A consumer brand sells first camera drones to families and holidaymakers who want pictures from the air but will not carry a case. It needs a foldable camera quadcopter that goes in a bag, is opened by hand and flies within a minute. A contract maker of moulded electronic toys will build it.

Buyers fly indoors and outdoors in calm, dry weather, over grass and dust. They fly into walls and hands, so a propeller that strikes something must give way, and a blocked motor must not burn out. A flat battery is changed without tools, and a broken blade with a small screwdriver.

The aircraft works with the brand's existing 2.4 GHz hand transmitter and its Wi-Fi phone app. The battery charges from the brand's 5 V micro-USB lead. The camera is aimed by hand before take-off.

The maker's moulds open in one direction, without side slides. Nothing may be soldered on the final assembly line.

| Target or limit | Value |
|---|---|
| Yearly volume | 300,000 |
| Flying mass | 96 g |
| Height, standing | 50 mm |
| Folded, in plan, propellers included | within 145 x 105 mm |
| Supply | 3.7 V nominal, 15 W mean in flight |
| Flight time | 0.12 h (7 minutes) |
| Full thrust of each rotor, fresh battery | 0.45 N |
| Total lift at 3.7 V | at least 1.4 times the weight |
| Hand load at a rotor, forcing an open arm further open | 15 N |
| Camera | 720p; from level to at least 40° down |
| Factory cost, with battery | US$14 |

---

## What the numbers ask

At 96 g the aircraft weighs 0.94 N, so each rotor hovers at 0.24 N. A budget of 15 W at 3.7 V is 4.05 A. For 0.12 h that takes 0.49 Ah, so I choose a 500 mAh pouch cell. There is no room for a wasteful drive.

The arms see little in flight: 0.45 N at each rotor. The hand is the real load. On a 73 mm arm, 15 N makes 1,095 N mm at the hinge.

## Folding long arms into a short body

Large rotors save power but need long arms. I settle on 99 mm rotors with 209 mm between diagonal axes. Open, the aircraft covers about 271 x 227 mm.

| Choice | Alternative | Why it loses |
|---|---|---|
| Front arms 17 mm above the rear ones, so they stack when folded | All arms at one level, end to end | At the 145 mm limit it leaves arms of about 58 mm and puts the hinges at the extreme nose and tail, beside camera and battery mouth. The full-width body grows, and mass is already tight |
| Brushed motors, geared 4.36 to 1 | Brushed motors driving the same rotors directly | Hover torque of 2.4 N mm would take 3.5 A a motor (0.69 N mm/A), and 3.5² x 0.55 Ω is 6.7 W of heat in each |
| | Direct drive with 55 mm rotors | Ideal hover power goes as 1/diameter: 1.8 times as much |
| | Brushless motors | Four three-phase controllers do not suit a US$14 product |
| Battery slides in at the tail | Cell fixed inside | A flat cell would end the outing |

The front arms' joint lies at z = 35 and the rear arms' at z = 18. Folded, the rear blades lie under the shoulders, whose underside is at z = 32.9; the hub screws beside them top out at 32.6. The front hub screws reach 49.6, which uses up the height limit. The motor sleeves run on downward as legs, 35 mm in front and 18 mm behind, so no separate landing gear is needed.

## Turning 99 mm rotors with 7 mm motors

Each motor is a 7 x 16 mm coreless can. An 11-tooth pinion drives a 48-tooth gear of module 0.3 at centres of 8.85 mm.

| Per rotor | Torque | Motor current |
|---|---|---|
| Hover, 7,200 rpm | 2.4 N mm | 0.9 A |
| Full, 9,200 rpm at 3.7 V | 3.9 N mm | 1.45 A |
| Motor's rating through the gears | 3.0 N mm | 1.1 A |
| Current limit | 5.4 N mm | 2 A |

The torques are current x 0.69 x 4.36 x 0.9 for gear losses. The speed agrees: 3.7 V less 1.45 A x 0.55 Ω leaves 2.9 V, which at 0.69 mV per rad/s is 40,000 rpm at the motor and 9,200 at the rotor. Full thrust exceeds the continuous rating, so it is for short bursts. Nothing limits their length yet: the time that the windings stand must be worked out and set in the processor.

A 1.46 mm steel journal runs in two flanged bronze bushes. The gear's hub sits between their flanges with 0.15 mm at each end and takes the thrust. A blocked motor would draw 3.7 / 0.55 = 6.7 A. The processor reads a 33 mΩ shunt, holds each motor to 2 A, and stops all four after 0.2 s at that limit.

It pulses the motors at 100 kHz, so that in hover the flywheel diodes carry the current through gaps of only 2.4 µs, or 3.33 µs on a fresh cell at 4.2 V. For that each winding needs at least 2.8 V x 3.33 µs / (2 x 0.92 A) = 5.1 µH, which has to be measured.

Each blade swings on a 2 mm pin. Spin throws it out, and a knock folds it back. One screw frees both blades of a rotor.

## Keeping an open arm open

Each arm's eye turns on a 5 mm post of the lower shell, plastic on plastic, with 0.2 mm of play. The upper shell traps it, and a screw runs up through the post.

Play alone would let the arm rattle, so an acetal leaf presses on a cam on the eye and holds the arm on its stop, open or folded. The leaf is 1.6 x 4.2 mm, with 12.5 mm free beyond its fulcrum and 5.5 mm behind. With E = 2,600 MPa its stiffness is 3EI/(12.5² x 18) = 4 N/mm. It presses with 1.8 N at rest and 4.8 N over the cam, at about 1.3% strain. The arm starts to move at an estimated 13 N mm, above the 5.4 N mm that a motor at its limit can put into it. Acetal relaxes while it stays bent, so the press left after long storage has to be worked out from its creep modulus.

The hand load goes into a block of the lower shell, into which the upper shell is keyed. The front stop has a lever of at most 9.5 mm and takes at least 115 N. The rear one has at most 7.3 mm and takes at least 137 N (15 x 66.5 / 7.3).

The arm is a channel 9.2 mm wide and 5.4 mm deep, closed by a screwed cover, with two motor leads inside. Its root is only 3.4 mm high where it slides under the shell, so a spine reaches down through the cover there.

## Camera, battery and boards in one narrow body

The camera sits in a 14 mm barrel with two 3 mm stub pins. Their bearings are half in the lower shell and half in the belly cover, so neither mould needs a slide. Rubber rings of 1 mm cord, squeezed into 0.8 mm gaps, hold the aim. Moulded stops give level and 45° down.

The pack slides between rails on to a two-pole blade connector. A tongue in its floor hooks 0.8 mm into a window of the belly; a thumb presses it in while a finger draws the pack out by its grip. The pack is to charge outside the aircraft through its own micro-USB socket. The tray has the opening; socket and charging circuit aren't in the model yet.

The flight board lies above the bay, with the power switch under its button. The Wi-Fi board lies in the belly just behind the camera, so the flex stays short. Motor leads end in 2 A plugs, which match the current limit. The supply passes a 10 A plug; four motors at their limit and the electronics draw about 8.5 A.

## Materials and processes at 300,000 a year

| Pieces | Material | Process |
|---|---|---|
| Shells, belly, arms, covers, pod lids, button, camera and battery housings | ABS | injection moulding |
| Hubs, hub caps, pinions | PA6 | injection moulding |
| Blades | PP, which bends before it breaks | injection moulding |
| Gears, detent leaves | acetal | injection moulding |
| Lenses, light guide | PC | injection moulding, polished tools |
| Rotor shafts | 420 stainless | headed from wire, knurled, hardened, ground |
| Boards | FR4 | reflow soldering, then selective soldering of through-hole parts |
| Foam pads | foam | die cutting |
| Motors, bushes, cell, camera, connectors, switch, aerial, gauze patches, O-rings, screws | – | bought |

Moulding asks for walls near 1 mm, draft, and all openings along the pull. Gates sit on hidden faces, or on small flats where a face must fit. Left and right arms and both hands of blade need their own cavities.

## Order of assembly, and getting back in

1. Build each arm: gauze, bushes, motor with pinion, shaft with gear, leads, cover, pod lid.
2. Fit connector, Wi-Fi board and camera to the belly, and screw it to the lower shell.
3. Add lamps, arms and the rear leaves, then the flight board, then the front leaves, which reach over its edges. Push in all plugs.
4. Close the upper shell with six screws from below.
5. Press on the hubs against an anvil through a hole under each shaft. Fit blades and caps.
6. Weld the pack shut separately and slide it in.

Leads are soldered to lamps, Wi-Fi board and battery connector beforehand. To change the flight board, the front leaves come off first.

## Check against the brief

| Target | Verdict |
|---|---|
| 300,000 a year | To be tested: cavity numbers and cycle times are not fixed |
| 96 g | Missed: estimated at about 100 g. At least 4 g must come out of the ABS housings, first from the upper shell's 1.2 mm wall; how thin they can go has to be worked out against the load on the arm stops |
| 50 mm high | Met: 49.6 mm |
| Folded 145 x 105 mm | Met: about 128 x 94 mm with the front blades swung forward; 79 mm wide over the pods |
| 3.7 V, 15 W | To be tested: with the fast pulses each motor takes 2.8 V (2.3 V for speed, 0.5 V for its 0.55 Ω), which makes 4 x 0.92 A x 2.8 V + 0.36 A x 3.7 V = 11.6 W at 100 g, before lamps and diode losses. Slow pulses would take (4 x 0.92 + 0.36 A) x 3.7 V = 14.9 W before the lamps, and so probably exceed the limit; at 96 g it would be 14.7 W |
| 0.12 h | To be tested: 11.6 W is 3.15 A and takes 76% of the cell, before lamps and diode losses. With slow pulses 0.12 h x 4.04 A would take 97%, with no reserve. A larger cell would not fit the pack |
| 0.45 N a rotor | Probably missed: it takes 1.72 A and 3.16 + 0.94 = 4.1 V at each motor. With 0.06 V in the shunt, a fresh cell's 4.2 V leaves 0.04 V for cell, leads and plugs at 7.2 A. The winding or the blades' pitch must change, and the thrust then be tested |
| Lift 1.4 times weight | To be tested: an estimated 4 x 0.38 N over 0.98 N is 1.55 |
| 15 N opening an arm | To be tested, at the rear stops first |
| 720p, 40° down | Met: 720p module, 45° |
| Blades give way; blocked motor survives; flies within a minute | To be tested |
| Battery without tools, blade by screwdriver | Met |
| Over grass and dust | To be tested: the rear blades turn less than 30 mm above the ground, so the grass it can start from has to be found; for dust see below |
| Transmitter, app, micro-USB lead | To be tested; the pack has an opening for the charging socket |
| No slides, no soldering on the final line | Met by the way pieces are split and leads are plugged, except for the camera's flex: the model still lacks its socket on the Wi-Fi board |
| US$14 | Not costed; brushed motors, plain plastic hinges and hand tilt serve it |

Some weak spots stay open. An arm pushed up or down is weaker than one pushed open: 15 N x 56 mm over a section modulus of about 20 mm³ is 42 MPa, near the yield of ABS, so the beam needs a stronger section. The detents are light and let go at about 0.4 N on a pod; they need stiffer leaves. Hinge play of 0.2 mm across an 8.4 mm eye lets a folded rear pod rise 1.6 mm, so its propeller can touch the shoulder: the play must shrink or the shoulder rise. The gears have no seal against dust. Left open, the eight 2.2 mm cooling holes in each arm would pass grit larger than the teeth, which are 0.7 mm deep, so a patch of nylon gauze with 0.1 mm openings is stuck over them. The 1.6 mm vent low in each leg stays open, with only the outgoing air to keep grit out; a dusty run has to show that the gears last and the motors stay cool.

The model below still has the heavier housings. Before it is released for moulds, the housings and the other changes named above must be settled, and the flight time and the motors' cooling behind gauze must be shown: a larger cell or larger holes would change the moulds.

design.py (build123d, millimetres) builds the pieces and their assembly, and ends with product, the parts list, where each made piece names the folder of its shop programs. Its other words: bodies: what moves as one, the first standing still; joins: how the copies of a body hold; joints: a tree, each at 0 in the pose drawn; after: joints that move first; holds_by: the pair that keeps a setting, or hand, or load; stops: copies that meet at the end of a range; couples: gears, screws, belts and cables; followers: pushed along until they touch; cables: drawn only; order: each copy with the way it comes from, and how far; show: about six seconds of the product at work; comes_out: pulls right out; bends: pressed aside as the other moves; limbs: a latch, tab or flap that bends as part of its piece; yearly: how many are made in a year; spec: the ratings, loads, sizes and flows of such a product; drives: what moves each axis; tools: tool points with their payload; balances: it walks, flies, swims or balances. Part 1 of 3:

FILE: design.py
"""Folding Wi-Fi camera quadcopter, 96 g: four folding arms, four geared coreless drives, folding blades, a slide-in pack.
The nose points to +y and the origin lies on the floor, under the middle of the rotors."""

import functools
import math
from collections import namedtuple

from build123d import *


# ---- Mouldings and screws
WALL = 1.0
SKIN = 1.1  # wall of the arms
ROOF_WALL, ROOF_RIB = 1.2, 0.95  # the upper shell, and the ribs behind its smooth facets
DRAFT = 1.0
PIN_DRAFT = 0.6
LEAD_IN = 0.3
GATE_FLAT = 0.4  # sinks a gate's stub below a face that fits or swings
PLAY = 0.1  # a side, between mouldings that run on each other
SCREW_D, SCREW_PILOT, SCREW_HOLE, SCREW_RECESS, BOSS_D = 1.4, 1.1, 1.6, 3.1, 3.2
SHORT_SCREW, LONG_SCREW = 4, 6  # each forms two diameters of thread, in which the plastic locks it

# ---- Heights of the body
BELLY_Z, FLOOR_Z = 4.5, 15.9  # undersides of the belly cover and of the lower shell
HIP_Z, WAIST_Z, HEAD_Z = 23.7, 30, 38.7  # the seam between the shells
LEDGE_Z = 32.9  # underside of the shoulders; the folded rear propellers lie below it
SEAM = [(-70, HIP_Z), (-21, HIP_Z), (-17, WAIST_Z), (4, WAIST_Z), (12, HEAD_Z), (90, HEAD_Z)]  # y, z

# ---- Upper shell. Plans are the right half, from tail to nose.
NOSE_Y, TAIL_Y = 72.5, -52.8
ROOF = [(-56, 36.4), (-35, 42), (-15, 44.3), (15, 45.5), (36, 45.2), (57, 43.8), (78, 40.6)]  # y, z of the top strip
HEAD = [(19.3, 15.8), (26.8, 22.6), (24.7, 57), (15, 71.2)]
HIPS = [(11.5, TAIL_Y), (16.2, -50.4), (17.4, -48.8), (20.8, -47.6), (23.3, -44.8), (23.8, -30.7), (15, -21.5)]
TAIL_BLOCK = [(10.2, -50.8), (10.6, -42), (11.3, -36), (10, -32)]
STRIP, SHOULDER_SLOPE = 14.7, 25  # half width of the top strip on the head, and the fall of the facets beside it
BACK = [(-45, 9.3, 18.2, 33.6), (-28, 11.6, 18.4, 35.3), (-10, 12.9, 18.8, 37), (15, 13.7, 19.2, 38.3), (38, 14.5, 19.4, 38.6)]  # y, strip, waist, eave
HEAD_FACETS = [[(14.7, 36, 45.1), (19.3, 15.8, 39.3), (26.8, 22.6, 39.7)], [(14.7, 62, 43.3), (24.7, 57, 39.1), (15, 71.2, 41.4)]]
HIP_FACETS = [[(18.5, -34.7, 33.3), (23.5, -45, 24.7), (23.8, -30.7, 24.7)], [(12, -30, 41.3), (18.3, -40, 33.6), (18.4, -25, 34.9)]]
TAIL_FACETS = [[(10.5, -39.5, 41), (23.3, -45, 24.4), (18.5, -34.7, 34.5)], [(10.5, -39.5, 41), (11.5, -53, 30.5), (17.4, -48.9, 29)]]
TAIL_SLOPE = [(0, -53, 32.2), (9, -53, 32.2), (0, -39.5, 42)]
PANEL_LINES = [[(12.8, 35.6), (13.8, 35.3), (14.5, 34.6), (14.9, 33.8), (19.9, 14.4)], [(10.8, -35), (19, -30.2)]]  # from the middle outward
LINE_W, LINE_DEPTH = 0.5, 0.3
BUTTON_Y, BUTTON_D, BUTTON_TOP, BUTTON_SEAT = 23.5, 9.4, 46.3, 43
BUTTON_LIFT = 0.4  # free travel under the shell, so that no tolerance can hold the switch down
BUTTON_FLANGE = 0.9  # wide and thick
ARROW = [(0.4, -1.6), (0.7, -0.2), (1.7, 0.8), (1.2, 1.5), (0.2, 0.9)]
ARROW_Y, ARROW_PITCH = 3.9, 3.4
GUIDE_SEAT, GUIDE_W, GUIDE_T, GUIDE_HALF = 43.8, 5, 1.2, 5.8
KEEPER_Z = BUTTON_SEAT - BUTTON_LIFT - BUTTON_FLANGE - 0.6  # top of the light guide's tongue, below the button's stroke

# ---- Lower shell and belly cover: layers of z and half plan
KEEL = [(FLOOR_Z, [(13.4, -49.5), (14.6, -34), (16.4, -20), (16.4, 12), (16.4, 45), (15, 62)]),
        (HIP_Z, [(13.6, -49.7), (14.8, -34), (16.6, -20), (16.6, 12), (16.6, 45), (15.3, 63.5)]),
        (29, [(13.8, -49.9), (18.3, -34), (18.7, -20), (19.1, 12), (18.9, 45), (16, 65)]),
        (HEAD_Z + 2, [(14.1, -50.2), (18.6, -34), (19, -20), (19.4, 12), (19.2, 45), (16.3, 65.4)])]
BELLY = [(BELLY_Z, [(12.7, -48), (12.7, -34), (12.7, -20), (12.7, 12), (12.7, 40), (12.6, 47)]),
         (9, [(13.2, -49.3), (14.4, -34), (16.2, -20), (16.2, 12), (16.2, 45), (14.8, 59)]), KEEL[0]]
CHEEK = [(23.3, 65.3), (16, 65.3), (16, 50), (24.6, 50)]  # the scoop beside the nose
NOSE_POST = (19.7, 56, 34.3)
BELLY_SCREWS = [(14.3, -15), (14.3, 45.6)]
BELLY_DOWEL, DOWEL_D = (13.5, 3), 1.5
LEAD_WINDOW = (7, 13.6, 19)  # half width, from y, to y, in the floor
BAFFLE = [(8.4, -31), (15.6, -20.6)]  # the wall behind a rear arm's window
VENT_W, VENT_PITCH = 1.2, 3.2

# ---- Arms. Each has its origin on the hinge, at the seam with its cover; +x runs along the beam, +y is the side that faces out when folded.
# Folded, the beams lie along the waist and the aircraft is 79 wide.
# knee, heel: the ends of the flank that meets the open stop. The rear one is short, so it runs toward the hinge and gives the stop its whole lever
# detent: where the leaf's nose meets the open arm's eye; leaf: the way round the eye in which the leaf runs from there
# peg: where the upper shell keys into the open stop, along and off the root's outer flank
Arm = namedtuple("Arm", "pivot z sweep length offset fold knee heel flare step detent leaf peg foot")
FRONT = Arm(pivot=(21, 29.5), z=35, sweep=25.5, length=73, offset=2, fold=110, knee=9.5, heel=(0, 4.4), flare=(3.9, -5.2), step=((9.8, 11.5), (13.5, 16.5)),
            detent=140, leaf=-1, peg=(6.1, 2.7), foot=35)
REAR = Arm(pivot=(17, -41), z=18, sweep=-20, length=66.5, offset=1.2, fold=100, knee=5.8, heel=(3.3, 3.9), flare=(5.1, -6.6), step=((6, 7.6), (11.8, 15.4)),
           detent=135, leaf=1, peg=(-1, 5.6), foot=18)
BEAM_W, BEAM_H, BEAM_EDGE, ROOT_H, FLARE_FROM = 9.2, 5.4, 0.4, 3.4, 13
EYE_R, POST_D, SPIGOT_D = 4.2, 5, 2.9
HINGE_PLAY = 2 * PLAY  # across the post and along it
PILOT_D, RELIEVED_D = SPIGOT_D + PLAY, SPIGOT_D + 3 * PLAY  # the two front hinge posts locate the upper shell, the other seats leave room for shrinkage
POST_SEAT, POST_TOP = -0.5, ROOT_H + HINGE_PLAY  # screw seat and top of a hinge post
BEAM_WALL, ROOT_RIBS_TO, FORK_FROM, PEG_L = 1.7, 19, 3, 1.5
LEAD_WAY, SPINE_TO, SPINE_CORE = 2.6, 17, (8, 1.1)  # width left to the leads; end of the spine beside them; start and width of its core
POD_R, POD_H, DRUM_R, DRUM_H, LID_R = 9.3, 6.2, 8.4, 8.4, 7.1
LUG = [(3, -8.6), (11, -4.6), (11, 4.6), (3, 8.6)]
LUG_H, LUG_SCREW, BEAM_SCREW = 4.6, 9.3, -38  # places are measured from the rotor
NUB, NUB_D = (-2.9, -9), 2.4
HOLE_D, HOLE_PITCH, HOLE_ROWS, HOLES_AT = 2.2, 3.2, 4.3, -16.2
GAUZE_L, GAUZE_W, GAUZE_T = 13.6, 8.2, 0.15  # the patch over the cooling holes
TUB_DEPTH, TUB_FROM, TUB_TO = 3.8, -33, -21  # the cover deepens under the holes
LID_Z, LID_SCREW, LID_SCREW_D, LID_SCREW_L = 6.8, -4.5, 1.2, 3.5

# ---- Detents. An acetal leaf bears on one of the two ramps of a cam on the eye, and so presses the arm on its stop, open or folded
CAM_R, CAM_RAMP, CAM_CORNER = 5.1, 45, 0.5
LEAF_L, LEAF_T, LEAF_H, LEAF_FULCRUM, LEAF_PEG_D, LEAF_PRESS = 18, 1.6, 4.2, 5.5, 2.4, 0.06  # length and fulcrum are measured from its peg
LEAF_NOSE_H, LEAF_NOSE_R, LEAF_SEAT, LEAF_PRELOAD = 1.4, 0.6, EYE_R + 0.15, 0.45  # seat: the nose's distance from the hinge at rest

# ---- Rotor drive, in the arm's heights
MOTOR_D, MOTOR_L, MOTOR_SHAFT, MOTOR_E = 7, 16, 1.0, 4
MOTOR_RIB_D, MOTOR_PRESS = 0.8, 0.1  # four crush ribs centre the can from end to end, and stand this much narrower than it
DUCT_VENT, DUCT_VENT_D, ANVIL_D = -4.5, 1.6, 2
KNURL_BITE = 0.08
MODULE, PINION_TEETH, GEAR_TEETH, SHIFT, BACKLASH = 0.3, 11, 48, 0.25, 0.045
CENTRES = MODULE * (PINION_TEETH + GEAR_TEETH) / 2
RATIO = GEAR_TEETH / PINION_TEETH
PINION_Z, PINION_H, GEAR_Z, GEAR_H = 0.7, 3, 1.2, 2
BUSH_BORE, BUSH_D, BUSH_L, BUSH_FLANGE_D, BUSH_FLANGE_H = 1.5, 3, 2, 4, 0.4
DECK_Z = BEAM_H - SKIN
SHAFT_D, JOURNAL_D, STUB_D, SHAFT_FROM, SHAFT_TO = 1.5, 1.46, 1.4, -1.6, 8.8
GEAR_HUB = (BUSH_FLANGE_H + 0.15, DECK_Z - BUSH_FLANGE_H - 0.15)
GEAR_WEB, GEAR_HOLES_R, GEAR_HOLES = 0.5, 3.7, 3  # how far the web lies below the rim; its holes, between which it is gated
GEAR_SEAT = (GEAR_HUB[0] + 0.3, GEAR_HUB[1] - 0.3)

# ---- Propeller, in the arm's heights
HUB_L, HUB_W, HUB_POST_D, HUB_ANGLE = 15.6, 6.8, 3.6, 40  # the angle is the hub's from the flight line
HUB_FOOT, HUB_Z, BLADE_Z, CAP_Z, CAP_H, CAP_RECESS = 6.1, 9.3, 11.4, 12.5, 1.5, 0.6
BLADE_PIVOT, BLADE_PIN, BLADE_LEAD = 5, 2, 5  # lead: how far a blade stands ahead of its hub
BLADE_SWING = (-90, 88)  # back and ahead from the line of the hub, until the root meets the hub's post
BLADE_ROOT_R, BLADE_ROOT_L, BLADE_ROOT_H, BLADE_TIP = 3, 8, 2, 44.5
LEADING_EDGE, TRAILING_EDGE = [(8.8, 9), (BLADE_TIP, 4.3)], [(5.2, -5.8), (BLADE_TIP, -3.3)]
BLADE_PITCH, BLADE_ANGLE_MOST = 70, 17.5  # advance a turn

# ---- Camera and lamps
CAMERA_Y, BARREL_R, BARREL_HALF, STUB_PIN_D, STUB_PIN_TO = 57, 7, 9.5, 3, 12
SNOUT_D, SNOUT_L, LENS_D, SENSOR_W, TILT = 8.8, 10, 6, 8, 45
CAMERA_BAY = (10.3, 48.3, 24)  # half width, rear wall, roof
TILT_LUG_X, TILT_LUG_R, TILT_LUG_H, CAMERA_DOWEL_X = 7, 8.3, 1.5, 5.7
LENS_H, NOSE_LENS_HALF, TAIL_LENS_HALF = 3, 12, 8
FLEX_HEAD = 12.5  # width of the flex at its contacts, 24 ways at 0.5
LAMP_W, LAMP_H, LAMP_T, LAMP_LED_X, LAMP_LED_Z = 16, 6.5, 0.8, 5, 3.3
NOSE_LAMP = (67.4, HEAD_Z - LENS_H / 2 - LAMP_LED_Z)  # y of the board's back, z of its lower edge
TAIL_LAMP = (-48.6, HIP_Z - LENS_H / 2 - LAMP_LED_Z)

# ---- Boards and their plugs, in the aircraft's x and y
BOARD_T, FLIGHT_Z, WIFI_Z = 1.0, 29, 9.3
FLIGHT_BOARD, FLIGHT_SCREWS = (14, -18, 34.5), [(-11, 31.5), (11, 31.5), (0, -15)]  # half width, from y, to y
WIFI_BOARD, WIFI_SCREWS = (13.5, 15.5, 42.8), [(-11, 18), (11, 18)]
BULKHEAD_Y = 20.3  # carries the flight board beside the switch
FLIGHT_TOP = FLIGHT_Z + BOARD_T
MOTOR_SOCKETS = [(10.6, 23.5), (-10.6, 23.5), (-10.6, -13.5), (10.6, -13.5)]  # JST PH, 2 A
NOSE_SOCKET, TAIL_SOCKET, WIFI_SOCKET = (0, 31.2), (-10.6, -5.5), (10.6, 8)
PH_PITCH, PH_DEPTH, PH_HEIGHT, PH_PLUGGED = 2, 4.5, 6, 8
SUPPLY_SOCKET, SUPPLY_PITCH, SUPPLY_W = (0, 15.3), 4, 8
BAROMETER, BARO_FOAM = (-9.5, 9), (6, 3)  # place; side and height of its foam
FOAM_CORNER = 1
RADIO_AERIAL, WIFI_PADS_Y, FLEX_Y = (0, -11), 17.3, 41.5
AERIAL_D, AERIAL_HOLE, AERIAL_TAIL = 0.6, 0.85, 2
SWITCH_W, SWITCH_H, SWITCH_BODY_H, SWITCH_TRAVEL = 6, 5, 3.5, 0.25

# ---- Battery pack
CASE_WALL, CASE_HALF, CASE_BACK, CASE_FRONT = 1.1, 11.4, -52.4, 10
CASE_BOTTOM, CASE_SEAM, CASE_TOP = 5.7, 12.4, 15.7
CELL_T, CELL_W, CELL_L, CELL_Y = 7, 20, 43, -51
CELL_PAD_T = 1.2  # squeezed between cell and lid
PACK_BOARD, PACK_Z, PACK_T, PACK_PEGS = (10.1, -6.5, 8.7), 8.1, 0.8, [(-8, 6.7), (8, 6.7)]
CELL_PADS, USB_Y, USB_W = [(-6.5, -4.6), (-3, -4.6)], -0.8, 8  # the socket is a micro-USB B, 7.5 x 2.5
CONTACT_PITCH, CONTACT_W, CONTACT_H, CONTACT_L = 4, 8, 3.4, 5
CONTACT_Z = PACK_Z + PACK_T + CONTACT_H / 2
CONTACT_FUNNEL = 0.45
CELL_STOP_Y, CELL_STOP_HALF = CELL_Y + CELL_L + 0.2, 8.9  # the wall between cell and board
LATCH_Y, LATCH_L, LATCH_W, LATCH_H = -3, 11.5, 8, 1  # a tongue in the tray's floor, under the board: its free end, length, width and the height of its button
GRIP_HALF, GRIP_Z = 7, 2.3
RAIL_X, RAIL_Z, MOUTH_Y = CASE_HALF + PLAY, 9, -46.5
DIRECTOR_W, DIRECTOR_H, DIRECTOR_FLANK = 0.5, 0.36, 32  # the ridge on the lid that the weld melts


# ---------------------------------------------------------------- Drawing aids

def tan(degrees):
    return math.tan(math.radians(degrees))


def polar(r, degrees):
    return r * math.cos(math.radians(degrees)), r * math.sin(math.radians(degrees))


def both_sides(half):
    """The whole outline, anticlockwise, from its right half."""
    return [*half, *((-x, y) for x, y in reversed(half))]


def pairs(*places):
    return [(side * x, y) for x, y in places for side in (1, -1)]


def oblong(x0, x1, y0, y1):
    x0, x1, y0, y1 = *sorted((x0, x1)), *sorted((y0, y1))
    return [(x0, y0), (x1, y0), (x1, y1), (x0, y1)]


def inset(points, by):
    """A polygon with each side moved inward."""
    corners = list(zip([points[-1], *points], points, [*points[1:], points[0]]))
    way = math.copysign(1, sum(b[0] * c[1] - c[0] * b[1] for _, b, c in corners))
    moved = []
    for a, b, c in corners:
        m, n = (Vector(p[1] - q[1], q[0] - p[0]).normalized() for p, q in ((a, b), (b, c)))
        moved.append(tuple(Vector(b) + (m + n) * (way * by / (1 + m.dot(n))))[:2])
    return moved


def layers(*sections):
    """A faceted solid through (z, outline) sections."""
    return Solid.make_loft([Wire.make_polygon([(x, y, z) for x, y in points]) for z, points in sections], ruled=True)


def drafted(points, root, tip, draft=DRAFT):
    """The outline at z = root, narrowing toward z = tip."""
    return layers((root, points), (tip, inset(points, abs(tip - root) * tan(draft))))


def rib(x0, x1, y0, y1, root, tip):
    """A rib or pad of these sizes at its tip, which thickens toward its root."""
    return drafted(oblong(x0, x1, y0, y1), tip, root, -PIN_DRAFT)


def turned(*profile):
    """A solid of revolution about z, from (radius, z) corners."""
    with BuildPart() as body:
        with BuildSketch(Plane.XZ):
            Polygon(*profile, align=None)
        revolve(axis=Axis.Z)
    return body.part


def post(d, root, tip, lead=0.0, draft=PIN_DRAFT):
    """A boss or pin of diameter d at its tip, with draft and a lead-in chamfer."""
    back = math.copysign(lead, root - tip)
    end = [(d / 2, tip + back), (d / 2 - lead, tip)] if lead else [(d / 2, tip)]
    return turned((0, root), (d / 2 + abs(tip + back - root) * tan(draft), root), *end, (0, tip))


def bore(d, mouth, floor, lead=LEAD_IN):
    """A straight seat or pilot hole with a lead-in at its mouth."""
    return turned((0, mouth), (d / 2 + lead, mouth), (d / 2, mouth + math.copysign(lead, floor - mouth)), (d / 2, floor), (0, floor))


def across(profile, x0, x1):
    """A side profile (y, z) drawn out from x0 to x1."""
    return Solid.extrude(Face(Wire.make_polygon([(x0, y, z) for y, z in profile])), (x1 - x0, 0, 0))


def facets(corners, by):
    """The planes through three corners and through their mirror images, facing up and sunk by a wall."""
    planes = []
    for side in (1, -1):
        a, b, c = (Vector(side * x, y, z) for x, y, z in corners)
        normal = (b - a).cross(c - a)
        planes.append(Plane(a, z_dir=normal * math.copysign(1, normal.Z)).offset(-by))
    return planes


def mirrored(part):
    """The other hand of a piece."""
    with BuildPart() as other:
        mirror(part, about=Plane.XZ)
    return other.part


# ---------------------------------------------------------------- Skin of the body. Each takes "by": 0 is the outside, a wall's thickness the room inside.

ROOF_LINE = Edge.make_spline([(0, y, z) for y, z in ROOF])


def roof_z(y):
    return ROOF_LINE.intersect(Plane.XZ.offset(-y))[0].Z


def head_plan(by, z):
    corners = [(x, y, z) for x, y in inset(both_sides(HEAD), by)]
    right, left = corners[:len(HEAD)], corners[len(HEAD):]
    return Wire([*Wire.make_polygon(left + right, close=False).edges(), Edge.make_three_point_arc(right[-1], (0, NOSE_Y - by, z), left[0])])


def head_prism(by, low, high, lean):
    """The head's plan, true at the seam, narrowing upward by the angle lean."""
    return Solid.make_loft([head_plan(by + (z - HEAD_Z) * tan(lean), z) for z in (low, high)], ruled=True)


def gable(y, strip, eave, by):
    """A section across the body: two facets that rise from the eaves (x, z) past the edges of the top strip."""
    (x, z), top, low = eave, roof_z(y), 12
    half = [(x + (z - low) * tan(DRAFT), low), (x, z), (strip - 2, top + 2 * (top - z) / (x - strip))]
    return Wire.make_polygon([(u, y, v) for u, v in inset(both_sides(half), by)])


@functools.cache
def upper_body(by):
    with BuildPart() as head:
        add(Solid.make_loft([gable(y, STRIP, (30, roof_z(y) - (30 - STRIP) * tan(SHOULDER_SLOPE)), by) for y in range(12, 77, 16)]))
        add(head_prism(by, WAIST_Z, 50, 2 * DRAFT), mode=Mode.INTERSECT)
        for plane in (p for corners in HEAD_FACETS for p in facets(corners, by)):
            split(bisect_by=plane, keep=Keep.BOTTOM)
    with BuildPart() as back:
        add(drafted(inset(both_sides(HIPS), by - (HIP_Z - 14) * tan(DRAFT)), 14, 50))
        for plane in (p for corners in HIP_FACETS for p in facets(corners, by)):
            split(bisect_by=plane, keep=Keep.BOTTOM)
        split(bisect_by=Plane.XY.offset(38 - by), keep=Keep.BOTTOM)
        add(Solid.make_loft([gable(y, strip, (waist, eave), by) for y, strip, waist, eave in BACK]))
        for plane in [*(p for corners in TAIL_FACETS for p in facets(corners, by)), facets(TAIL_SLOPE, by)[0]]:
            split(bisect_by=plane, keep=Keep.BOTTOM)
    with BuildPart() as body:
        add([head.part, back.part, drafted(inset(both_sides(TAIL_BLOCK), by), 31, 46, 7)])
        with BuildSketch(Plane.YZ):
            with BuildLine():
                roof = Spline([(y, z - by) for y, z in ROOF])
                Polyline(roof @ 1, (ROOF[-1][0], 60), (ROOF[0][0], 60), roof @ 0)
            make_face()
        extrude(amount=35, both=True, mode=Mode.SUBTRACT)
    return body.part


def above_seam():
    return across([*SEAM, (SEAM[-1][0], 70), (SEAM[0][0], 70)], -50, 50)


def hull(sections, by):
    """A tub through layers of half plans; with "by", the room in it, which runs on past the top."""
    (z0, first), *middle, (z1, last) = [(z, both_sides(half)) for z, half in sections]
    if not by:
        return layers((z0, first), *middle, (z1, last))
    share = by / (middle[0][0] - z0)
    floor = [(x + (u - x) * share, y + (v - y) * share) for (x, y), (u, v) in zip(first, middle[0][1])]
    return layers((z0 + by, inset(floor, 1.25 * by)), *((z, inset(points, 1.1 * by)) for z, points in middle), (z1 + 0.5, inset(last, by)))


def camera_bay(by):
    """The notch in the chin in which the camera tilts. It widens downward, through lower shell and belly alike."""
    half, back, roof = CAMERA_BAY
    plan = oblong(-half - by, half + by, back - by, 80)
    return layers((0, inset(plan, -FLOOR_Z * tan(PIN_DRAFT))), (FLOOR_Z, plan), (roof + by, inset(plan, (roof - FLOOR_Z) * tan(PIN_DRAFT))))


@functools.cache
def lower_body(by):
    with BuildPart() as body:
        add(hull(KEEL, by))
        add(camera_bay(by), mode=Mode.SUBTRACT)
        add(head_prism(by, LEDGE_Z + by, HEAD_Z + 1, -3 * DRAFT))
        add(drafted(inset(both_sides(HIPS), by - tan(4 * DRAFT)), HIP_Z + 1, FLOOR_Z + by, 4 * DRAFT))
    return body.part


# ---------------------------------------------------------------- Arms

def arm_edges(arm):
    """The beam's outer and inner edge."""
    return arm.offset + BEAM_W / 2, arm.offset - BEAM_W / 2


def on_eye(point, way):
    """Where a line from the point touches the hinge's eye."""
    return polar(EYE_R, math.degrees(math.atan2(point[1], point[0]) + way * math.acos(EYE_R / math.hypot(*point))))


def flare(arm):
    """The curve on which the beam's inner edge widens into the root."""
    return Edge.make_tangent_arc((FLARE_FROM, arm_edges(arm)[1]), (-1, 0), arm.flare)


def beam_plan(arm):
    outer, inner = arm_edges(arm)
    knee, heel = (arm.knee, outer), [arm.heel, polar(CAM_R, 72), polar(CAM_R, 95)] if arm is REAR else [arm.heel]
    with BuildSketch() as plan:
        with BuildLine():
            Polyline((FLARE_FROM, inner), (arm.length, inner), (arm.length, outer), knee, *heel, on_eye(heel[-1], 1))
            ThreePointArc(on_eye(heel[-1], 1), (-EYE_R, 0), on_eye(arm.flare, -1))
            Line(on_eye(arm.flare, -1), arm.flare)
            add(flare(arm))
        make_face()
    return plan.sketch


def lug_plan(arm):
    with BuildSketch() as plan:
        with Locations((arm.length, arm.offset)):
            Polygon(*LUG, align=None)
        fillet(plan.vertices().group_by(Axis.X)[-1], 2.5)
    return plan.sketch


def root_step(arm, by):
    """What is cut from the beam so that its root slides under the shell: a flat, then a skewed ramp."""
    sections = []
    for share in (-0.3, 1.6):
        foot, crest = (a + (b - a) * share + by / 2 for a, b in zip(*arm.step))
        y = arm.offset + BEAM_W * (0.5 - share)
        sections.append(Wire.make_polygon([(-8, y, ROOT_H - by), (foot, y, ROOT_H - by), (crest + 0.1 * (crest - foot), y, BEAM_H + 0.1 * (BEAM_H - ROOT_H) - by), (-8, y, 9)]))
    return Solid.make_loft(sections, ruled=True)


def lead_exit(arm):
    """The notch by which the motor's leads leave the root"""
    with BuildPart() as notch:
        add(drafted(oblong(arm.flare[0] - 2.4, arm.flare[0] - 0.5, arm.flare[1] - 1, -2), 0, 1.9))
        fillet(notch.faces().sort_by(Axis.Z)[-1].edges().sort_by(SortBy.LENGTH)[-2:], 0.85)
    return notch.part


def nose_apex():
    """How far the flanks of the leaf's nose would run on past its round tip."""
    return LEAF_NOSE_R * (1 / math.cos(math.radians(CAM_RAMP)) - 1)


def cam_plan(arm, by=0.0):
    """The land on the back of the eye, between the ramp that holds the arm open and the ramp that holds it folded"""
    foot, land, ends = LEAF_SEAT - nose_apex() - by, CAM_R - by, (arm.detent, arm.detent + arm.fold)
    crest = math.degrees(math.acos(foot * math.cos(math.radians(CAM_RAMP)) / land)) - CAM_RAMP
    first, last = polar(land, ends[0] + crest), polar(land, ends[1] - crest)
    with BuildSketch() as plan:
        with BuildLine():
            Polyline(first, polar(foot, ends[0]), (0, 0), polar(foot, ends[1]), last)
            ThreePointArc(last, polar(land, sum(ends) / 2), first)
        make_face()
        fillet(plan.vertices().sort_by_distance((0, 0, 0))[-2:], CAM_CORNER)
    return plan.sketch


def spine_plan(arm, grow):
    """The part of the root that reaches down through the cover, so that the shallow root is as strong as the beam"""
    with BuildSketch() as plan:
        Polygon(*oblong(-EYE_R, SPINE_TO + grow, arm_edges(arm)[1] + LEAD_WAY - grow, 2 * BEAM_W), align=None)
        fillet(plan.vertices().group_by(Axis.X)[-1], 1.5 + grow)
    return plan.sketch


def spine_core(arm):
    start, width = SPINE_CORE
    with BuildPart() as core:
        with BuildSketch(Plane.XY.offset(-WALL)):
            with Locations(((start + ROOT_RIBS_TO + 2) / 2, arm.offset + LEAD_WAY / 2)):
                SlotOverall(ROOT_RIBS_TO + 2 - start, width)
        extrude(amount=WALL + DECK_Z, taper=PIN_DRAFT)
        add(root_step(arm, SKIN + 0.3), mode=Mode.SUBTRACT)
    return core.part


def beam_edges(arm):
    """What is taken off the two upper edges of the beam."""
    end = arm.length - POD_R + 1
    return [across([(y + way, BEAM_H - BEAM_EDGE - 1), (y + way, BEAM_H + 1), (y - way * (BEAM_EDGE + 1), BEAM_H + 1)], start, end)
            for y, way, start in zip(arm_edges(arm), (1, -1), (arm.knee, FLARE_FROM))]


def eye_bore():
    return post(POST_D + HINGE_PLAY, -WALL, POST_TOP + PLAY)


def arm_room(arm):
    """The channel for the leads and the room for the gears."""
    with BuildPart() as room:
        with BuildSketch():
            offset(beam_plan(arm), -SKIN, kind=Kind.INTERSECTION)
        extrude(amount=DECK_Z, taper=DRAFT)
        add(root_step(arm, SKIN), mode=Mode.SUBTRACT)
        add(lead_exit(arm))
        add(post(2 * EYE_R - 0.2, BEAM_H, 0), mode=Mode.SUBTRACT)
        outer, inner = arm_edges(arm)
        add(rib(0, ROOT_RIBS_TO, inner + LEAD_WAY, outer + 1, BEAM_H, 0), mode=Mode.SUBTRACT)  # the spine
        with BuildPart(mode=Mode.SUBTRACT):  # from there to the cooling holes the walls and deck are heavier, against twist
            start, end = ROOT_RIBS_TO - 3, arm.length + TUB_TO - 2
            add(rib(start, end, inner, outer, BEAM_H, 0))
            add(drafted(oblong(start - 1, end + 1, inner + BEAM_WALL, outer - BEAM_WALL), 0, BEAM_H - BEAM_WALL), mode=Mode.SUBTRACT)
        with Locations((arm.length, arm.offset)):
            add(post(2 * (POD_R - WALL) - 0.1, 0, DECK_Z))
            can_rim = -CENTRES - MOTOR_D / 2
            add(rib(can_rim - 0.3, can_rim + 1, -0.55, 0.55, BEAM_H, PLAY), mode=Mode.SUBTRACT)  # keeps the motor down in its sleeve
            with Locations((LUG_SCREW, 0), (BEAM_SCREW, 0)):
                add(post(BOSS_D - 0.3, BEAM_H, 0), mode=Mode.SUBTRACT)
    return room.part


@functools.cache
def arm_beam(arm):
    with BuildPart() as beam:
        extrude(beam_plan(arm), BEAM_H, taper=DRAFT)
        add([root_step(arm, 0), *beam_edges(arm)], mode=Mode.SUBTRACT)
        extrude(lug_plan(arm), LUG_H, taper=DRAFT)
        with Locations((arm.length, arm.offset)):
            add(turned((0, 0), (POD_R, 0), (POD_R - 0.1, POD_H - 0.4), (POD_R - 0.4, POD_H), (DRUM_R, POD_H), (DRUM_R - 0.1, DRUM_H - 0.4), (DRUM_R - 0.4, DRUM_H), (0, DRUM_H)))
            with Locations(NUB):
                add(post(NUB_D, 0, LUG_H, LEAD_IN))
            add(bore(2 * (LID_R + PLAY), DRUM_H, BEAM_H, 0.2), mode=Mode.SUBTRACT)  # the lid's seat
            with Locations((LID_SCREW, 0)):
                add(post(2.7, BEAM_H, LID_Z))
        add(arm_room(arm), mode=Mode.SUBTRACT)
        loft([cam_plan(arm).face(), Pos(0, 0, ROOT_H) * cam_plan(arm, ROOT_H * tan(DRAFT)).face()], ruled=True)
        with BuildSketch():  # the feet of spine, eye and cam
            add(beam_plan(arm))
            add(spine_plan(arm, 0), mode=Mode.INTERSECT)
            Circle(EYE_R)
            add(cam_plan(arm))
            with Locations((GATE_FLAT - CAM_R, 0)):  # the gate's flat, below the leaf's track
                Rectangle(2 * GATE_FLAT, 2 * CAM_R, align=(Align.MAX, Align.CENTER), mode=Mode.SUBTRACT)
        extrude(amount=WALL, dir=(0, 0, -1))
        add([spine_core(arm), eye_bore(), bore(POST_D + HINGE_PLAY, -WALL, 0)], mode=Mode.SUBTRACT)
        with Locations((arm.length, arm.offset)):
            add(post(BUSH_D + 2 * WALL, BEAM_H, DECK_Z + BUSH_L - BUSH_FLANGE_H))
            add(bore(BUSH_D - 0.04, DECK_Z, POD_H, 0.2), mode=Mode.SUBTRACT)
            with Locations((LUG_SCREW, 0), (BEAM_SCREW, 0)):
                add(bore(SCREW_PILOT, 0, SHORT_SCREW - WALL + 0.6, 0.2), mode=Mode.SUBTRACT)
            with Locations((LID_SCREW, 0)):
                add(bore(0.8 * LID_SCREW_D, LID_Z, DECK_Z, 0.2), mode=Mode.SUBTRACT)
        with Locations((arm.length + HOLES_AT, arm.offset)):  # cooling holes beside the motor, with broken rims
            with GridLocations(HOLE_PITCH, HOLE_ROWS, 4, 2):
                add(bore(HOLE_D, BEAM_H, DECK_Z, 0.25), mode=Mode.SUBTRACT)
    return beam.part


def make_front_right_arm():
    return arm_beam(FRONT)


def make_front_left_arm():
    return mirrored(arm_beam(FRONT))


def make_rear_left_arm():
    return arm_beam(REAR)


def make_rear_right_arm():
    return mirrored(arm_beam(REAR))


def leg_fin(arm, by):
    """The fin behind the motor; with "by", the duct in it through which the leads climb."""
    rows = [(-WALL / 2 + by, 8.4, 2.15), (-MOTOR_L - 2 + by, 6.4, 1.95)]  # z, reach from the motor, half width
    if arm.foot > MOTOR_L + 2 and not by:
        rows.append((-MOTOR_L - 11, 2.5, 1.2))
    return layers(*((z, [(0, half - by), (-reach + 1.4, half - by), (-reach + by, half - 0.8 - 0.6 * by), (-reach + by, -half + 0.8 + 0.6 * by), (-reach + 1.4, -half + by), (0, -half + by)]) for z, reach, half in rows))


def duct_vent():
    """The rotor's wash enters by the cooling holes, runs down the duct along the can, and leaves here"""
    return Pos(DUCT_VENT, 0) * post(DUCT_VENT_D, -MOTOR_L - 12, -MOTOR_L - 1)


@functools.cache
def arm_cover(arm):
    """The arm's underside, with the lower bush's seat, the motor's sleeve and the foot"""
    half, sleeve, can = BEAM_W / 2, MOTOR_D / 2 + WALL, MOTOR_D / 2
    toe = [(sleeve - 0.05, -MOTOR_L - 2), (2.1, -arm.foot + 0.6), (1.5, -arm.foot)] if arm.foot > MOTOR_L + 2 else [(sleeve - 0.05, -arm.foot + 0.6), (sleeve - 0.65, -arm.foot)]
    pod, motor = Pos(arm.length, arm.offset), Pos(arm.length - CENTRES, arm.offset)
    with BuildPart() as cover:
        with BuildSketch():
            add([beam_plan(arm), lug_plan(arm)])
            with Locations(pod):
                Circle(POD_R)
                with Locations(NUB):
                    Circle(NUB_D / 2)
            Circle(EYE_R + 0.15, mode=Mode.SUBTRACT)  # it ends in a tongue under the leads, beside the arm's spine
            add(spine_plan(arm, PLAY), mode=Mode.SUBTRACT)
            with Locations((FORK_FROM, 0)):
                Rectangle(4 * EYE_R, 6 * EYE_R, align=(Align.MAX, Align.CENTER), mode=Mode.SUBTRACT)
        extrude(amount=WALL, dir=(0, 0, -1))
        with Locations(pod):
            add(layers((-WALL, oblong(TUB_FROM, -5, -half + 0.1, half - 0.1)), (-TUB_DEPTH, oblong(TUB_TO, -5, -half + 1.2, half - 1.2))))
            add(turned((0, -WALL), (7.7, -WALL), (5.8, -TUB_DEPTH), (0, -TUB_DEPTH)))
        with Locations(motor):
            add([turned((0, -WALL), (sleeve + 0.14, -WALL), *toe, (0, -arm.foot)), leg_fin(arm, 0)])
        with BuildSketch():  # lips that locate it in the arm
            with Locations(pod):
                Circle(POD_R - WALL - PLAY / 2)
                Circle(POD_R - 2 * WALL - PLAY, mode=Mode.SUBTRACT)
                Rectangle(2 * POD_R, BEAM_W, mode=Mode.SUBTRACT)
        extrude(amount=0.8)
        flank = arm.offset + half - BEAM_WALL - PLAY  # a rib locates and stiffens the end that reaches past the screw
        add(rib(ROOT_RIBS_TO + 1, arm.length + BEAM_SCREW - 3, flank - SKIN, flank, 0, 2.8))
        with BuildPart(mode=Mode.SUBTRACT):  # the dish under the gear
            with Locations(pod):
                add(turned((BUSH_D / 2 + WALL, 0), (6.9, 0), (5.3, WALL - TUB_DEPTH), (BUSH_D / 2 + WALL + 0.1, WALL - TUB_DEPTH)))
                add(rib(-POD_R, -BUSH_D / 2, -POD_R, POD_R, -TUB_DEPTH, 0), mode=Mode.SUBTRACT)
        with Locations(pod):
            end = -CENTRES - sleeve
            add(layers((0, oblong(TUB_FROM, end, -half + WALL, half - WALL)), (WALL - TUB_DEPTH, oblong(TUB_TO, end - 0.1, -half + 1.9, half - 1.9))), mode=Mode.SUBTRACT)
            add(bore(BUSH_D - 0.04, 0, BUSH_FLANGE_H - BUSH_L, 0.2), mode=Mode.SUBTRACT)
            Hole(ANVIL_D / 2, TUB_DEPTH)  # an anvil backs the shaft through it while the hub is pressed on, and a punch drives it out of a worn gear
            with Locations((LUG_SCREW, 0), (BEAM_SCREW, 0)):
                Hole(SCREW_HOLE / 2, WALL)
        with Locations(motor):
            add(turned((0, 0), (can + 0.35, 0), (can + 0.18, -0.2), (can + 0.03, -MOTOR_L), (0, -MOTOR_L)), mode=Mode.SUBTRACT)
            with PolarLocations(can - MOTOR_PRESS / 2 + MOTOR_RIB_D / 2, 4, 45):
                add(post(MOTOR_RIB_D, -MOTOR_L, -0.4, LEAD_IN, draft=0))
            add([leg_fin(arm, WALL), duct_vent()], mode=Mode.SUBTRACT)
            add(turned((0, -MOTOR_L), (can - 0.45, -MOTOR_L), (can - 0.5, -MOTOR_L - 1), *([(1.1, WALL - arm.foot)] if arm.foot > MOTOR_L + 2 else []), (0, WALL - arm.foot)), mode=Mode.SUBTRACT)
    return cover.part


def make_front_right_arm_cover():
    return arm_cover(FRONT)


def make_front_left_arm_cover():
    return mirrored(arm_cover(FRONT))


def make_rear_left_arm_cover():
    return arm_cover(REAR)


def make_rear_right_arm_cover():
    return mirrored(arm_cover(REAR))


def make_dust_gauze():
    # Woven, and drawn as a plain sheet
    with BuildPart() as gauze:
        with BuildSketch():
            RectangleRounded(GAUZE_L, GAUZE_W, 1)
        extrude(amount=GAUZE_T)
    return gauze.part


def make_detent_leaf():
    """A ring for its peg, a blade along +x and a nose toward +y, drawn as moulded. It is the same either way up"""
    face, half = LEAF_T / 2, LEAF_H / 2
    tip, foot = face + LEAF_NOSE_H, (LEAF_NOSE_H + nose_apex()) / tan(CAM_RAMP)
    with BuildPart() as leaf:
        with BuildSketch() as plan:
            Polygon((0, -face), (LEAF_L + foot, -face), (LEAF_L + foot, face), (LEAF_L, tip + nose_apex()), (LEAF_L - foot, face), (0, face), align=None)
            fillet(plan.vertices().sort_by(Axis.Y)[-1], LEAF_NOSE_R)
            Circle(LEAF_PEG_D / 2 + WALL)
            fillet(plan.vertices().filter_by_position(Axis.X, 1, LEAF_L - foot + PLAY).filter_by_position(Axis.Y, -face - PLAY, face + PLAY), 1)
        extrude(amount=half, both=True)
        for way in (1, -1):  # lead-ins, by which the cam pushes the nose aside as the leaf goes in
            add(across([(tip - 0.7, way * half), (tip + 0.7, way * half), (tip + 0.7, way * (half - 1))], LEAF_L - foot, LEAF_L + foot), mode=Mode.SUBTRACT)
            add(bore(LEAF_PEG_D - LEAF_PRESS, way * half, 0, 0.2), mode=Mode.SUBTRACT)
    return leaf.part


# ---------------------------------------------------------------- Rotor drive

def toothed(teeth, shift, addendum):
    """Involute spur teeth, 20 degrees, that still mesh with the centres 0.1 off either way; the first tooth points to +x."""
    pitch, pressure = MODULE * teeth / 2, math.radians(20)
    base, root, tip = pitch * math.cos(pressure), pitch - MODULE * (1.35 - shift), pitch + MODULE * (addendum + shift)

    def flank(r, way, turn):
        roll = math.acos(min(base / r, 1))
        half = (MODULE * (math.pi / 2 + 2 * shift * math.tan(pressure)) - BACKLASH) / (2 * pitch) + math.tan(pressure) - pressure - math.tan(roll) + roll
        return polar(r, turn + way * math.degrees(half))

    foot, edges = max(base, root), []
    for turn in (360 * k / teeth for k in range(teeth)):
        for way in (-1, 1):
            edges.append(Edge.make_three_point_arc(*(flank(r, way, turn) for r in (foot, (foot + tip) / 2, tip))))
            if foot > root:
                edges.append(Edge.make_line(flank(root, way, turn), flank(foot, way, turn)))
        edges += [Edge.make_line(flank(tip, -1, turn), flank(tip, 1, turn)), Edge.make_line(flank(root, 1, turn), flank(root, -1, turn + 360 / teeth))]
    return Face(Wire(edges))


def make_pinion():
    with BuildPart() as pinion:
        extrude(Pos(0, 0, PINION_Z) * toothed(PINION_TEETH, SHIFT, 0.85), PINION_H, dir=(0, 0, 1))
        add(bore(MOTOR_SHAFT - 0.05, PINION_Z, PINION_Z + PINION_H, 0.2), mode=Mode.SUBTRACT)
    return pinion.part


def make_rotor_gear():
    hub_d, rim_r, top = 3.6, MODULE * GEAR_TEETH / 2 - 1.5, GEAR_Z + GEAR_H
    with BuildPart() as gear:
        extrude(Pos(0, 0, GEAR_Z) * toothed(GEAR_TEETH, -SHIFT, 1), GEAR_H, dir=(0, 0, 1))
        for face, web in ((GEAR_Z, GEAR_Z + GEAR_WEB), (top, top - GEAR_WEB)):
            add(post(2 * rim_r - 0.4, face, web, draft=20), mode=Mode.SUBTRACT)
        add(post(hub_d, *GEAR_HUB, draft=0))
        with Locations((0, 0, top)):
            with PolarLocations(GEAR_HOLES_R, GEAR_HOLES, 180 / GEAR_HOLES):
                Hole(1, GEAR_H)
        add(bore(SHAFT_D - KNURL_BITE, GEAR_HUB[1], GEAR_HUB[0], 0.2), mode=Mode.SUBTRACT)
    return gear.part


def shaft_profile(journal):
    """Radius and z from the lower end up: journal, knurled gear seat, journal, knurled stub for the hub."""
    seat_from, seat_to = GEAR_SEAT
    seat = [(journal / 2, seat_from), (SHAFT_D / 2, seat_from), (SHAFT_D / 2, seat_to), (journal / 2, seat_to)] if journal < SHAFT_D else []
    return [(0, SHAFT_FROM), (journal / 2 - 0.2, SHAFT_FROM), (journal / 2, SHAFT_FROM + 0.2), *seat, (journal / 2, HUB_FOOT - 0.1), (STUB_D / 2, HUB_FOOT),
            (STUB_D / 2, SHAFT_TO - 0.2), (STUB_D / 2 - 0.2, SHAFT_TO), (0, SHAFT_TO)]


def make_rotor_shaft():
    return turned(*shaft_profile(JOURNAL_D))


def make_bush():
    """Flanged sintered bush 1.5 x 3 x 2; its flange bears on z = 0."""
    end = BUSH_FLANGE_H - BUSH_L
    return turned((BUSH_BORE / 2, end), (BUSH_D / 2 - 0.2, end), (BUSH_D / 2, end + 0.2), (BUSH_D / 2, 0), (BUSH_FLANGE_D / 2, 0), (BUSH_FLANGE_D / 2, BUSH_FLANGE_H),
                  (BUSH_BORE / 2 + 0.15, BUSH_FLANGE_H), (BUSH_BORE / 2, BUSH_FLANGE_H - 0.15))


def make_motor_can():
    with BuildPart() as can:
        with Locations((0, 0, -MOTOR_L / 2)):
            Cylinder(MOTOR_D / 2, MOTOR_L)
        fillet(can.edges().group_by(Axis.Z)[-1], 0.4)
        with Locations((0, 0, 0.2)):
            Cylinder(1.25, 0.6)  # the front bearing's nose
        with Locations((0, 0, -MOTOR_L)):
            Cylinder(MOTOR_D / 2 - 0.5, 0.8, mode=Mode.SUBTRACT)  # the rear cap lies inside the rim
        with Locations((0, 0, 0.5)):
            Hole(MOTOR_SHAFT / 2 + 0.03, MOTOR_L - 1.5)
    return can.part


def make_motor_shaft():
    # Its end is knurled, and drawn smooth
    return post(MOTOR_SHAFT, 3 - MOTOR_L, MOTOR_E, 0.1, draft=0)


# ---------------------------------------------------------------- Propellers

def blade_section(x):
    """Trailing edge, middle and leading edge of the camber line at x, as (y, z), and the thickness there."""
    tail, nose = (a[1] + (b[1] - a[1]) * (x - a[0]) / (b[0] - a[0]) + out for (a, b), out in ((TRAILING_EDGE, -1), (LEADING_EDGE, 1)))
    blend = min(max((x - 3) / 9, 0), 1)
    blend = blend * blend * (3 - 2 * blend)  # the root stays flat where it swings between hub and cap
    slope = blend * min(BLADE_PITCH / (2 * math.pi * (max(x, 0) + BLADE_PIVOT)), tan(BLADE_ANGLE_MOST))
    camber, middle = 0.05 * (nose - tail) * blend, (nose + tail) / 2
    line = [(y, (y - BLADE_ROOT_R) * slope + camber * (rise - 0.7)) for y, rise in ((tail, 0), (middle, 1), (nose, 0))]
    return line, 1.4 - 0.5 * x / BLADE_TIP


BLADE_STATIONS = range(-9, 56, 4)


@functools.cache
def make_anticlockwise_blade():
    sections = []
    for x in BLADE_STATIONS:
        line, thick = blade_section(x)
        top, bottom = ([(x, y, z + way * t / 2) for (y, z), t in zip(line, (0.6, thick, 0.6))] for way in (1, -1))
        sections.append(Wire([Edge.make_three_point_arc(*top), Edge.make_line(top[2], bottom[2]), Edge.make_three_point_arc(*bottom[::-1]), Edge.make_line(bottom[0], top[0])]))
    with BuildPart() as blade:
        add(Solid.make_loft(sections))
        with BuildSketch() as plan:
            Polygon((0, -BLADE_ROOT_R + 0.1), *TRAILING_EDGE, *LEADING_EDGE[::-1], (0, BLADE_ROOT_R - 0.1), align=None)
            fillet(plan.vertices().filter_by_position(Axis.X, 1, 20), 7)
            fillet(plan.vertices().group_by(Axis.X)[-1], 1.8)
        extrude(amount=6, both=True, mode=Mode.INTERSECT)
        with BuildSketch():
            with Locations(((BLADE_ROOT_L - BLADE_ROOT_R) / 2, 0)):
                SlotOverall(BLADE_ROOT_L + BLADE_ROOT_R, 2 * BLADE_ROOT_R)
        extrude(amount=BLADE_ROOT_H / 2, both=True)
        split(bisect_by=Plane.YZ.offset(GATE_FLAT - BLADE_ROOT_R))
        add(bore(BLADE_PIN + 2 * PLAY, -BLADE_ROOT_H / 2, BLADE_ROOT_H / 2), mode=Mode.SUBTRACT)
    return blade.part


def make_clockwise_blade():
    return mirrored(make_anticlockwise_blade())


def make_hub():
    with BuildPart() as hub:
        with BuildSketch(Plane.XY.offset(HUB_Z)):
            SlotOverall(HUB_L, HUB_W)
        extrude(amount=WALL)
        add([post(HUB_POST_D, HUB_Z, HUB_FOOT, 0.2), post(HUB_POST_D, HUB_Z, CAP_Z, draft=0)])
        with Locations(*pairs((BLADE_PIVOT, 0))):
            add(post(BLADE_PIN, HUB_Z + WALL, CAP_Z + 0.5, 0.2, draft=0))
        add([bore(STUB_D - KNURL_BITE, HUB_FOOT, SHAFT_TO, 0.2), bore(SCREW_PILOT, CAP_Z, SHAFT_TO, 0.2)], mode=Mode.SUBTRACT)  # the shaft stops on the step
    return hub.part


def make_hub_cap():
    with BuildPart() as cap:
        with BuildSketch(Plane.XY.offset(CAP_Z)):
            SlotOverall(HUB_L, HUB_W)
        extrude(amount=CAP_H)
        fillet(cap.faces().sort_by(Axis.Z)[-1].edges(), 0.5)
        with Locations((0, 0, CAP_Z + CAP_H)):
            CounterBoreHole(SCREW_HOLE / 2, SCREW_RECESS / 2, CAP_RECESS)
        with Locations(*pairs((BLADE_PIVOT, 0))):
            add(bore(BLADE_PIN + 2 * PLAY, CAP_Z, CAP_Z + 0.6, 0.2), mode=Mode.SUBTRACT)
    return cap.part


def make_pod_lid():
    with BuildPart() as lid:
        add(turned((HUB_POST_D / 2 + 0.4, LID_Z), (LID_R - WALL, LID_Z), (LID_R - WALL, BEAM_H), (LID_R - 0.2, BEAM_H), (LID_R, BEAM_H + 0.2),
                   (LID_R, LID_Z + WALL - 0.2), (LID_R - 0.2, LID_Z + WALL), (HUB_POST_D / 2 + 0.4, LID_Z + WALL)))
        add(drafted(oblong(LID_R - GATE_FLAT - WALL, LID_R - GATE_FLAT, -2.2, 2.2), LID_Z, BEAM_H, 0))
        split(bisect_by=Plane.YZ.offset(LID_R - GATE_FLAT), keep=Keep.BOTTOM)
        with Locations((LID_SCREW, 0, LID_Z + WALL)):
            Hole(LID_SCREW_D / 2 + PLAY, WALL)
    return lid.part


# ---------------------------------------------------------------- Where the four drives stand

Corner = namedtuple("Corner", "name arm side hand")  # hand 1: the arm as drawn, with a clockwise rotor; -1: its mirror image
CORNERS = [Corner("front right", FRONT, 1, 1), Corner("front left", FRONT, -1, -1), Corner("rear left", REAR, -1, 1), Corner("rear right", REAR, 1, -1)]


def heading(c):
    return 90 - c.side * (90 - c.arm.sweep)


def hinge_place(c):
    return Location((c.side * c.arm.pivot[0], c.arm.pivot[1], c.arm.z), heading(c))


def pod_place(c, along=0.0, z=0.0):
    return hinge_place(c) * Pos(c.arm.length + along, c.hand * c.arm.offset, z)


def hub_place(c):
    return Location(pod_place(c).position, 90 + c.hand * HUB_ANGLE)


def blade_places(c):
    return [hub_place(c) * Rot(0, 0, turn) * Pos(BLADE_PIVOT, 0, BLADE_Z) * Rot(0, 0, -c.hand * BLADE_LEAD) for turn in (0, 180)]


def leaf_place(c):
    """The leaf lies square to the line from the hinge to its nose, which reaches into the ramp by the preload."""
    way = c.hand * c.arm.leaf
    peg = (LEAF_SEAT - LEAF_PRELOAD + LEAF_NOSE_H + LEAF_T / 2, way * LEAF_L, ROOT_H - LEAF_H / 2)
    return hinge_place(c) * Rot(0, 0, c.hand * c.arm.detent) * Location(Plane(peg, x_dir=(0, -way, 0), z_dir=(0, 0, -way)))


def by_leaf(c, along, off):
    """A place in plan, along the leaf from its peg and off its middle toward the nose."""
    return tuple((leaf_place(c) * Pos(along, off)).position)[:2]


def on_flank(c, along, off):
    """A place in plan by the root's outer flank with the arm open: along it from the heel, and off it."""
    heel = Vector(c.arm.heel)
    way = (Vector(c.arm.knee, arm_edges(c.arm)[0]) - heel).normalized()
    at = heel + way * along + way.rotate(Axis.Z, 90) * off
    return tuple((hinge_place(c) * Pos(at.X, c.hand * at.Y)).position)[:2]

HINGE_POSTS = [hinge_place(c).position for c in CORNERS]
NOSE_POSTS = [Vector(side * NOSE_POST[0], *NOSE_POST[1:]) for side in (1, -1)]


# ---------------------------------------------------------------- Shells

def arrows(grow):
    with BuildSketch() as marks:
        with Locations((0, ARROW_Y)):
            with GridLocations(0, ARROW_PITCH, 1, 3):
                Polygon(*inset(both_sides(ARROW), -grow), align=None)
    return marks.sketch


def panel_lines():
    with BuildPart() as lines:
        for half in PANEL_LINES:
            line = both_sides(half)
            line = line[len(half):] + line[:len(half)]
            ends = [(line[-1][0], -99), (line[0][0], -99)]  # closed far behind, so that inset gives the groove's two sides
            front, back = (inset(line + ends, by)[:len(line)] for by in (-LINE_W / 2, LINE_W / 2))
            add(drafted(front + back[::-1], 33.8, 47, 0))
        add(upper_body(LINE_DEPTH), mode=Mode.SUBTRACT)
    return lines.part


def spigots():
    """The lower ends of the ten tubes that hang from the upper shell: six take screws, four key into the open stops"""
    return [*(at + Vector(0, 0, POST_TOP - WALL) for at in HINGE_POSTS + NOSE_POSTS), *(Vector(*on_flank(c, *c.arm.peg), c.arm.z + POST_TOP - PEG_L) for c in CORNERS)]


def upper_fittings():
    """Tubes, ribs and seats that hang from the upper shell"""
    top = 46
    with BuildPart() as fittings:
        for at in spigots():
            with Locations(at):
                add(post(SPIGOT_D, top - at.Z, 0, LEAD_IN))
        for c, at in zip(CORNERS, HINGE_POSTS):
            peg = Vector(*on_flank(c, *c.arm.peg), at.Z) - at
            # Ribs keep down the open root, the folded root and the leaf's nose; a fourth ties the hinge to the open stop.
            ribs = [(heading(c) + c.hand * turn, reach) for turn, reach in ((0, 6), (-c.arm.fold, EYE_R), (c.arm.detent, 6.6))]
            for turn, reach in [*ribs, (math.degrees(math.atan2(peg.Y, peg.X)), peg.length)]:
                with Locations(Location(at, turn)):
                    add(rib(0, reach, -ROOF_RIB / 2, ROOF_RIB / 2, top - at.Z, POST_TOP))
        with Locations((0, BUTTON_Y)):
            add(post(BUTTON_D + 2.1, top, BUTTON_SEAT))
        add(rib(-2.8, 2.8, ARROW_Y - 6, ARROW_Y + 6, top, GUIDE_SEAT))
        add(upper_body(ROOF_WALL / 2), mode=Mode.INTERSECT)
    return fittings.part


def spigot_cores():
    """Each tube is cored up to the skin"""
    r, depth = SCREW_PILOT / 2 + 0.02, 14
    with BuildPart() as cores:
        with Locations(*spigots()):
            add(turned((0, 0), (r + 0.2, 0), (r, 0.2), (r - depth * tan(0.55), depth), (0, depth)))
        add(upper_body(ROOF_WALL - 0.2), mode=Mode.INTERSECT)
    return cores.part


def make_upper_shell():
    with BuildPart() as shell:
        add(upper_body(0))
        add([upper_body(ROOF_WALL)], mode=Mode.SUBTRACT)
        add(above_seam(), mode=Mode.INTERSECT)
        add(panel_lines(), mode=Mode.SUBTRACT)
        add(upper_fittings())
        add(spigot_cores(), mode=Mode.SUBTRACT)
        with Locations((0, BUTTON_Y)):
            add([bore(BUTTON_D + 3 * PLAY, BUTTON_SEAT, 47), rib(-0.65, 0.65, -BUTTON_D / 2 - 2, 0, BUTTON_SEAT, BUTTON_SEAT + 1.2)], mode=Mode.SUBTRACT)
        extrude(Pos(0, 0, GUIDE_SEAT) * arrows(0.05), 3, dir=(0, 0, 1), mode=Mode.SUBTRACT)
    return shell.part


def arm_window(c):
    """The notch in which an arm's root swings. Its two ends are the stops."""
    arm = c.arm
    outer, inner = arm_edges(arm)
    opened = [(20, outer + 0.03), (arm.knee, outer + 0.03), (arm.heel[0], arm.heel[1] + 0.03)]
    folded = [(-EYE_R, 0), (-EYE_R, arm.flare[1] - 1), (arm.flare[0], arm.flare[1] - 0.3), *(tuple(flare(arm) @ t - (0, 0.03))[:2] for t in (0.75, 0.5, 0.25, 0)), (19, inner - 0.03), (19, 12)]
    corners = [(hinge_place(c) * Rot(0, 0, -c.hand * turn) * Pos(x, c.hand * y)).position for turn, points in ((0, opened), (arm.fold, folded)) for x, y in points]
    return drafted([(p.X, p.Y) for p in corners], arm.z - WALL - PLAY, (HEAD_Z if arm is FRONT else HIP_Z) + 0.3, -PIN_DRAFT)


def lower_notches():
    """All that is cut into the lower shell from its rim: arm windows, lens notches and the scoops in the cheeks."""
    scoops = [drafted([(side * x, y) for x, y in ((22.8, 60), (22.2, 67), (18, 67))], HEAD_Z + 0.3, LEDGE_Z + WALL) for side in (1, -1)]
    lenses = [rib(-NOSE_LENS_HALF, NOSE_LENS_HALF, NOSE_Y - 2.6, NOSE_Y + 2, HEAD_Z + 0.3, HEAD_Z - LENS_H),
              rib(-TAIL_LENS_HALF, TAIL_LENS_HALF, TAIL_Y - 2, TAIL_Y + 1.6, HIP_Z + 0.3, HIP_Z - LENS_H)]
    return [*(arm_window(c) for c in CORNERS), *scoops, *lenses]


def pin_bearing():
    return Solid.make_cylinder(STUB_PIN_D / 2 + PLAY, 2 * STUB_PIN_TO + 0.6, Plane((-STUB_PIN_TO - 0.3, CAMERA_Y, FLOOR_Z), z_dir=(1, 0, 0)))


def lower_pockets():
    """All that is sunk into the lower shell from below: screw recesses and pilots, cores of the board posts, the camera's bearing."""
    recesses = [Pos(at) * post(SCREW_RECESS, (LEDGE_Z if at.Y > 0 else FLOOR_Z) - at.Z, POST_SEAT) for at in HINGE_POSTS + NOSE_POSTS]
    pilots = [Pos(*at) * bore(SCREW_PILOT, FLOOR_Z, FLOOR_Z + SHORT_SCREW - WALL + 0.6, 0.2) for at in pairs(*BELLY_SCREWS)]
    return [*recesses, *pilots, *(Pos(*at) * post(1.4, FLOOR_Z, FLIGHT_Z - SHORT_SCREW - 0.8) for at in FLIGHT_SCREWS), pin_bearing()]


def hinge_collars():
    """The faces on which the arms' eyes turn, flush with the inside of the wall"""
    with BuildPart() as collars:
        with Locations(*HINGE_POSTS):
            add(post(2 * EYE_R - 0.4, -WALL - 2 * PLAY, -WALL, draft=0))
        add(hull(KEEL, WALL), mode=Mode.SUBTRACT)
    return collars.part


def lower_buttresses():
    """The blocks that stop the open arms, the bulkhead under the switch and the bosses for the belly"""
    with BuildPart() as blocks:
        for c, at in zip(CORNERS, HINGE_POSTS):
            (along, off), floor, top = c.arm.peg, at.Z - WALL - 0.5, at.Z + POST_TOP
            add(drafted([on_flank(c, *corner) for corner in oblong(along, 13, 0, max(4, off))], top, floor, -PIN_DRAFT))
            with Locations(on_flank(c, *c.arm.peg)):
                add(post(POST_D, floor, top))
                add([bore(RELIEVED_D, top, top - PEG_L - 0.3, 0.2), post(SPIGOT_D - 0.5, top, floor + 0.6)], mode=Mode.SUBTRACT)
            with Locations((at.X, at.Y)):
                add(post(2 * (CAM_R + HINGE_PLAY), top, floor), mode=Mode.SUBTRACT)
        add(rib(-20, 20, BULKHEAD_Y - SKIN / 2, BULKHEAD_Y + SKIN / 2, FLOOR_Z, FLIGHT_Z))
        with Locations(*pairs(*BELLY_SCREWS)):
            add(post(BOSS_D, FLOOR_Z, FLOOR_Z + SHORT_SCREW + 0.7))
        add(lower_body(WALL / 2), mode=Mode.INTERSECT)
    return blocks.part
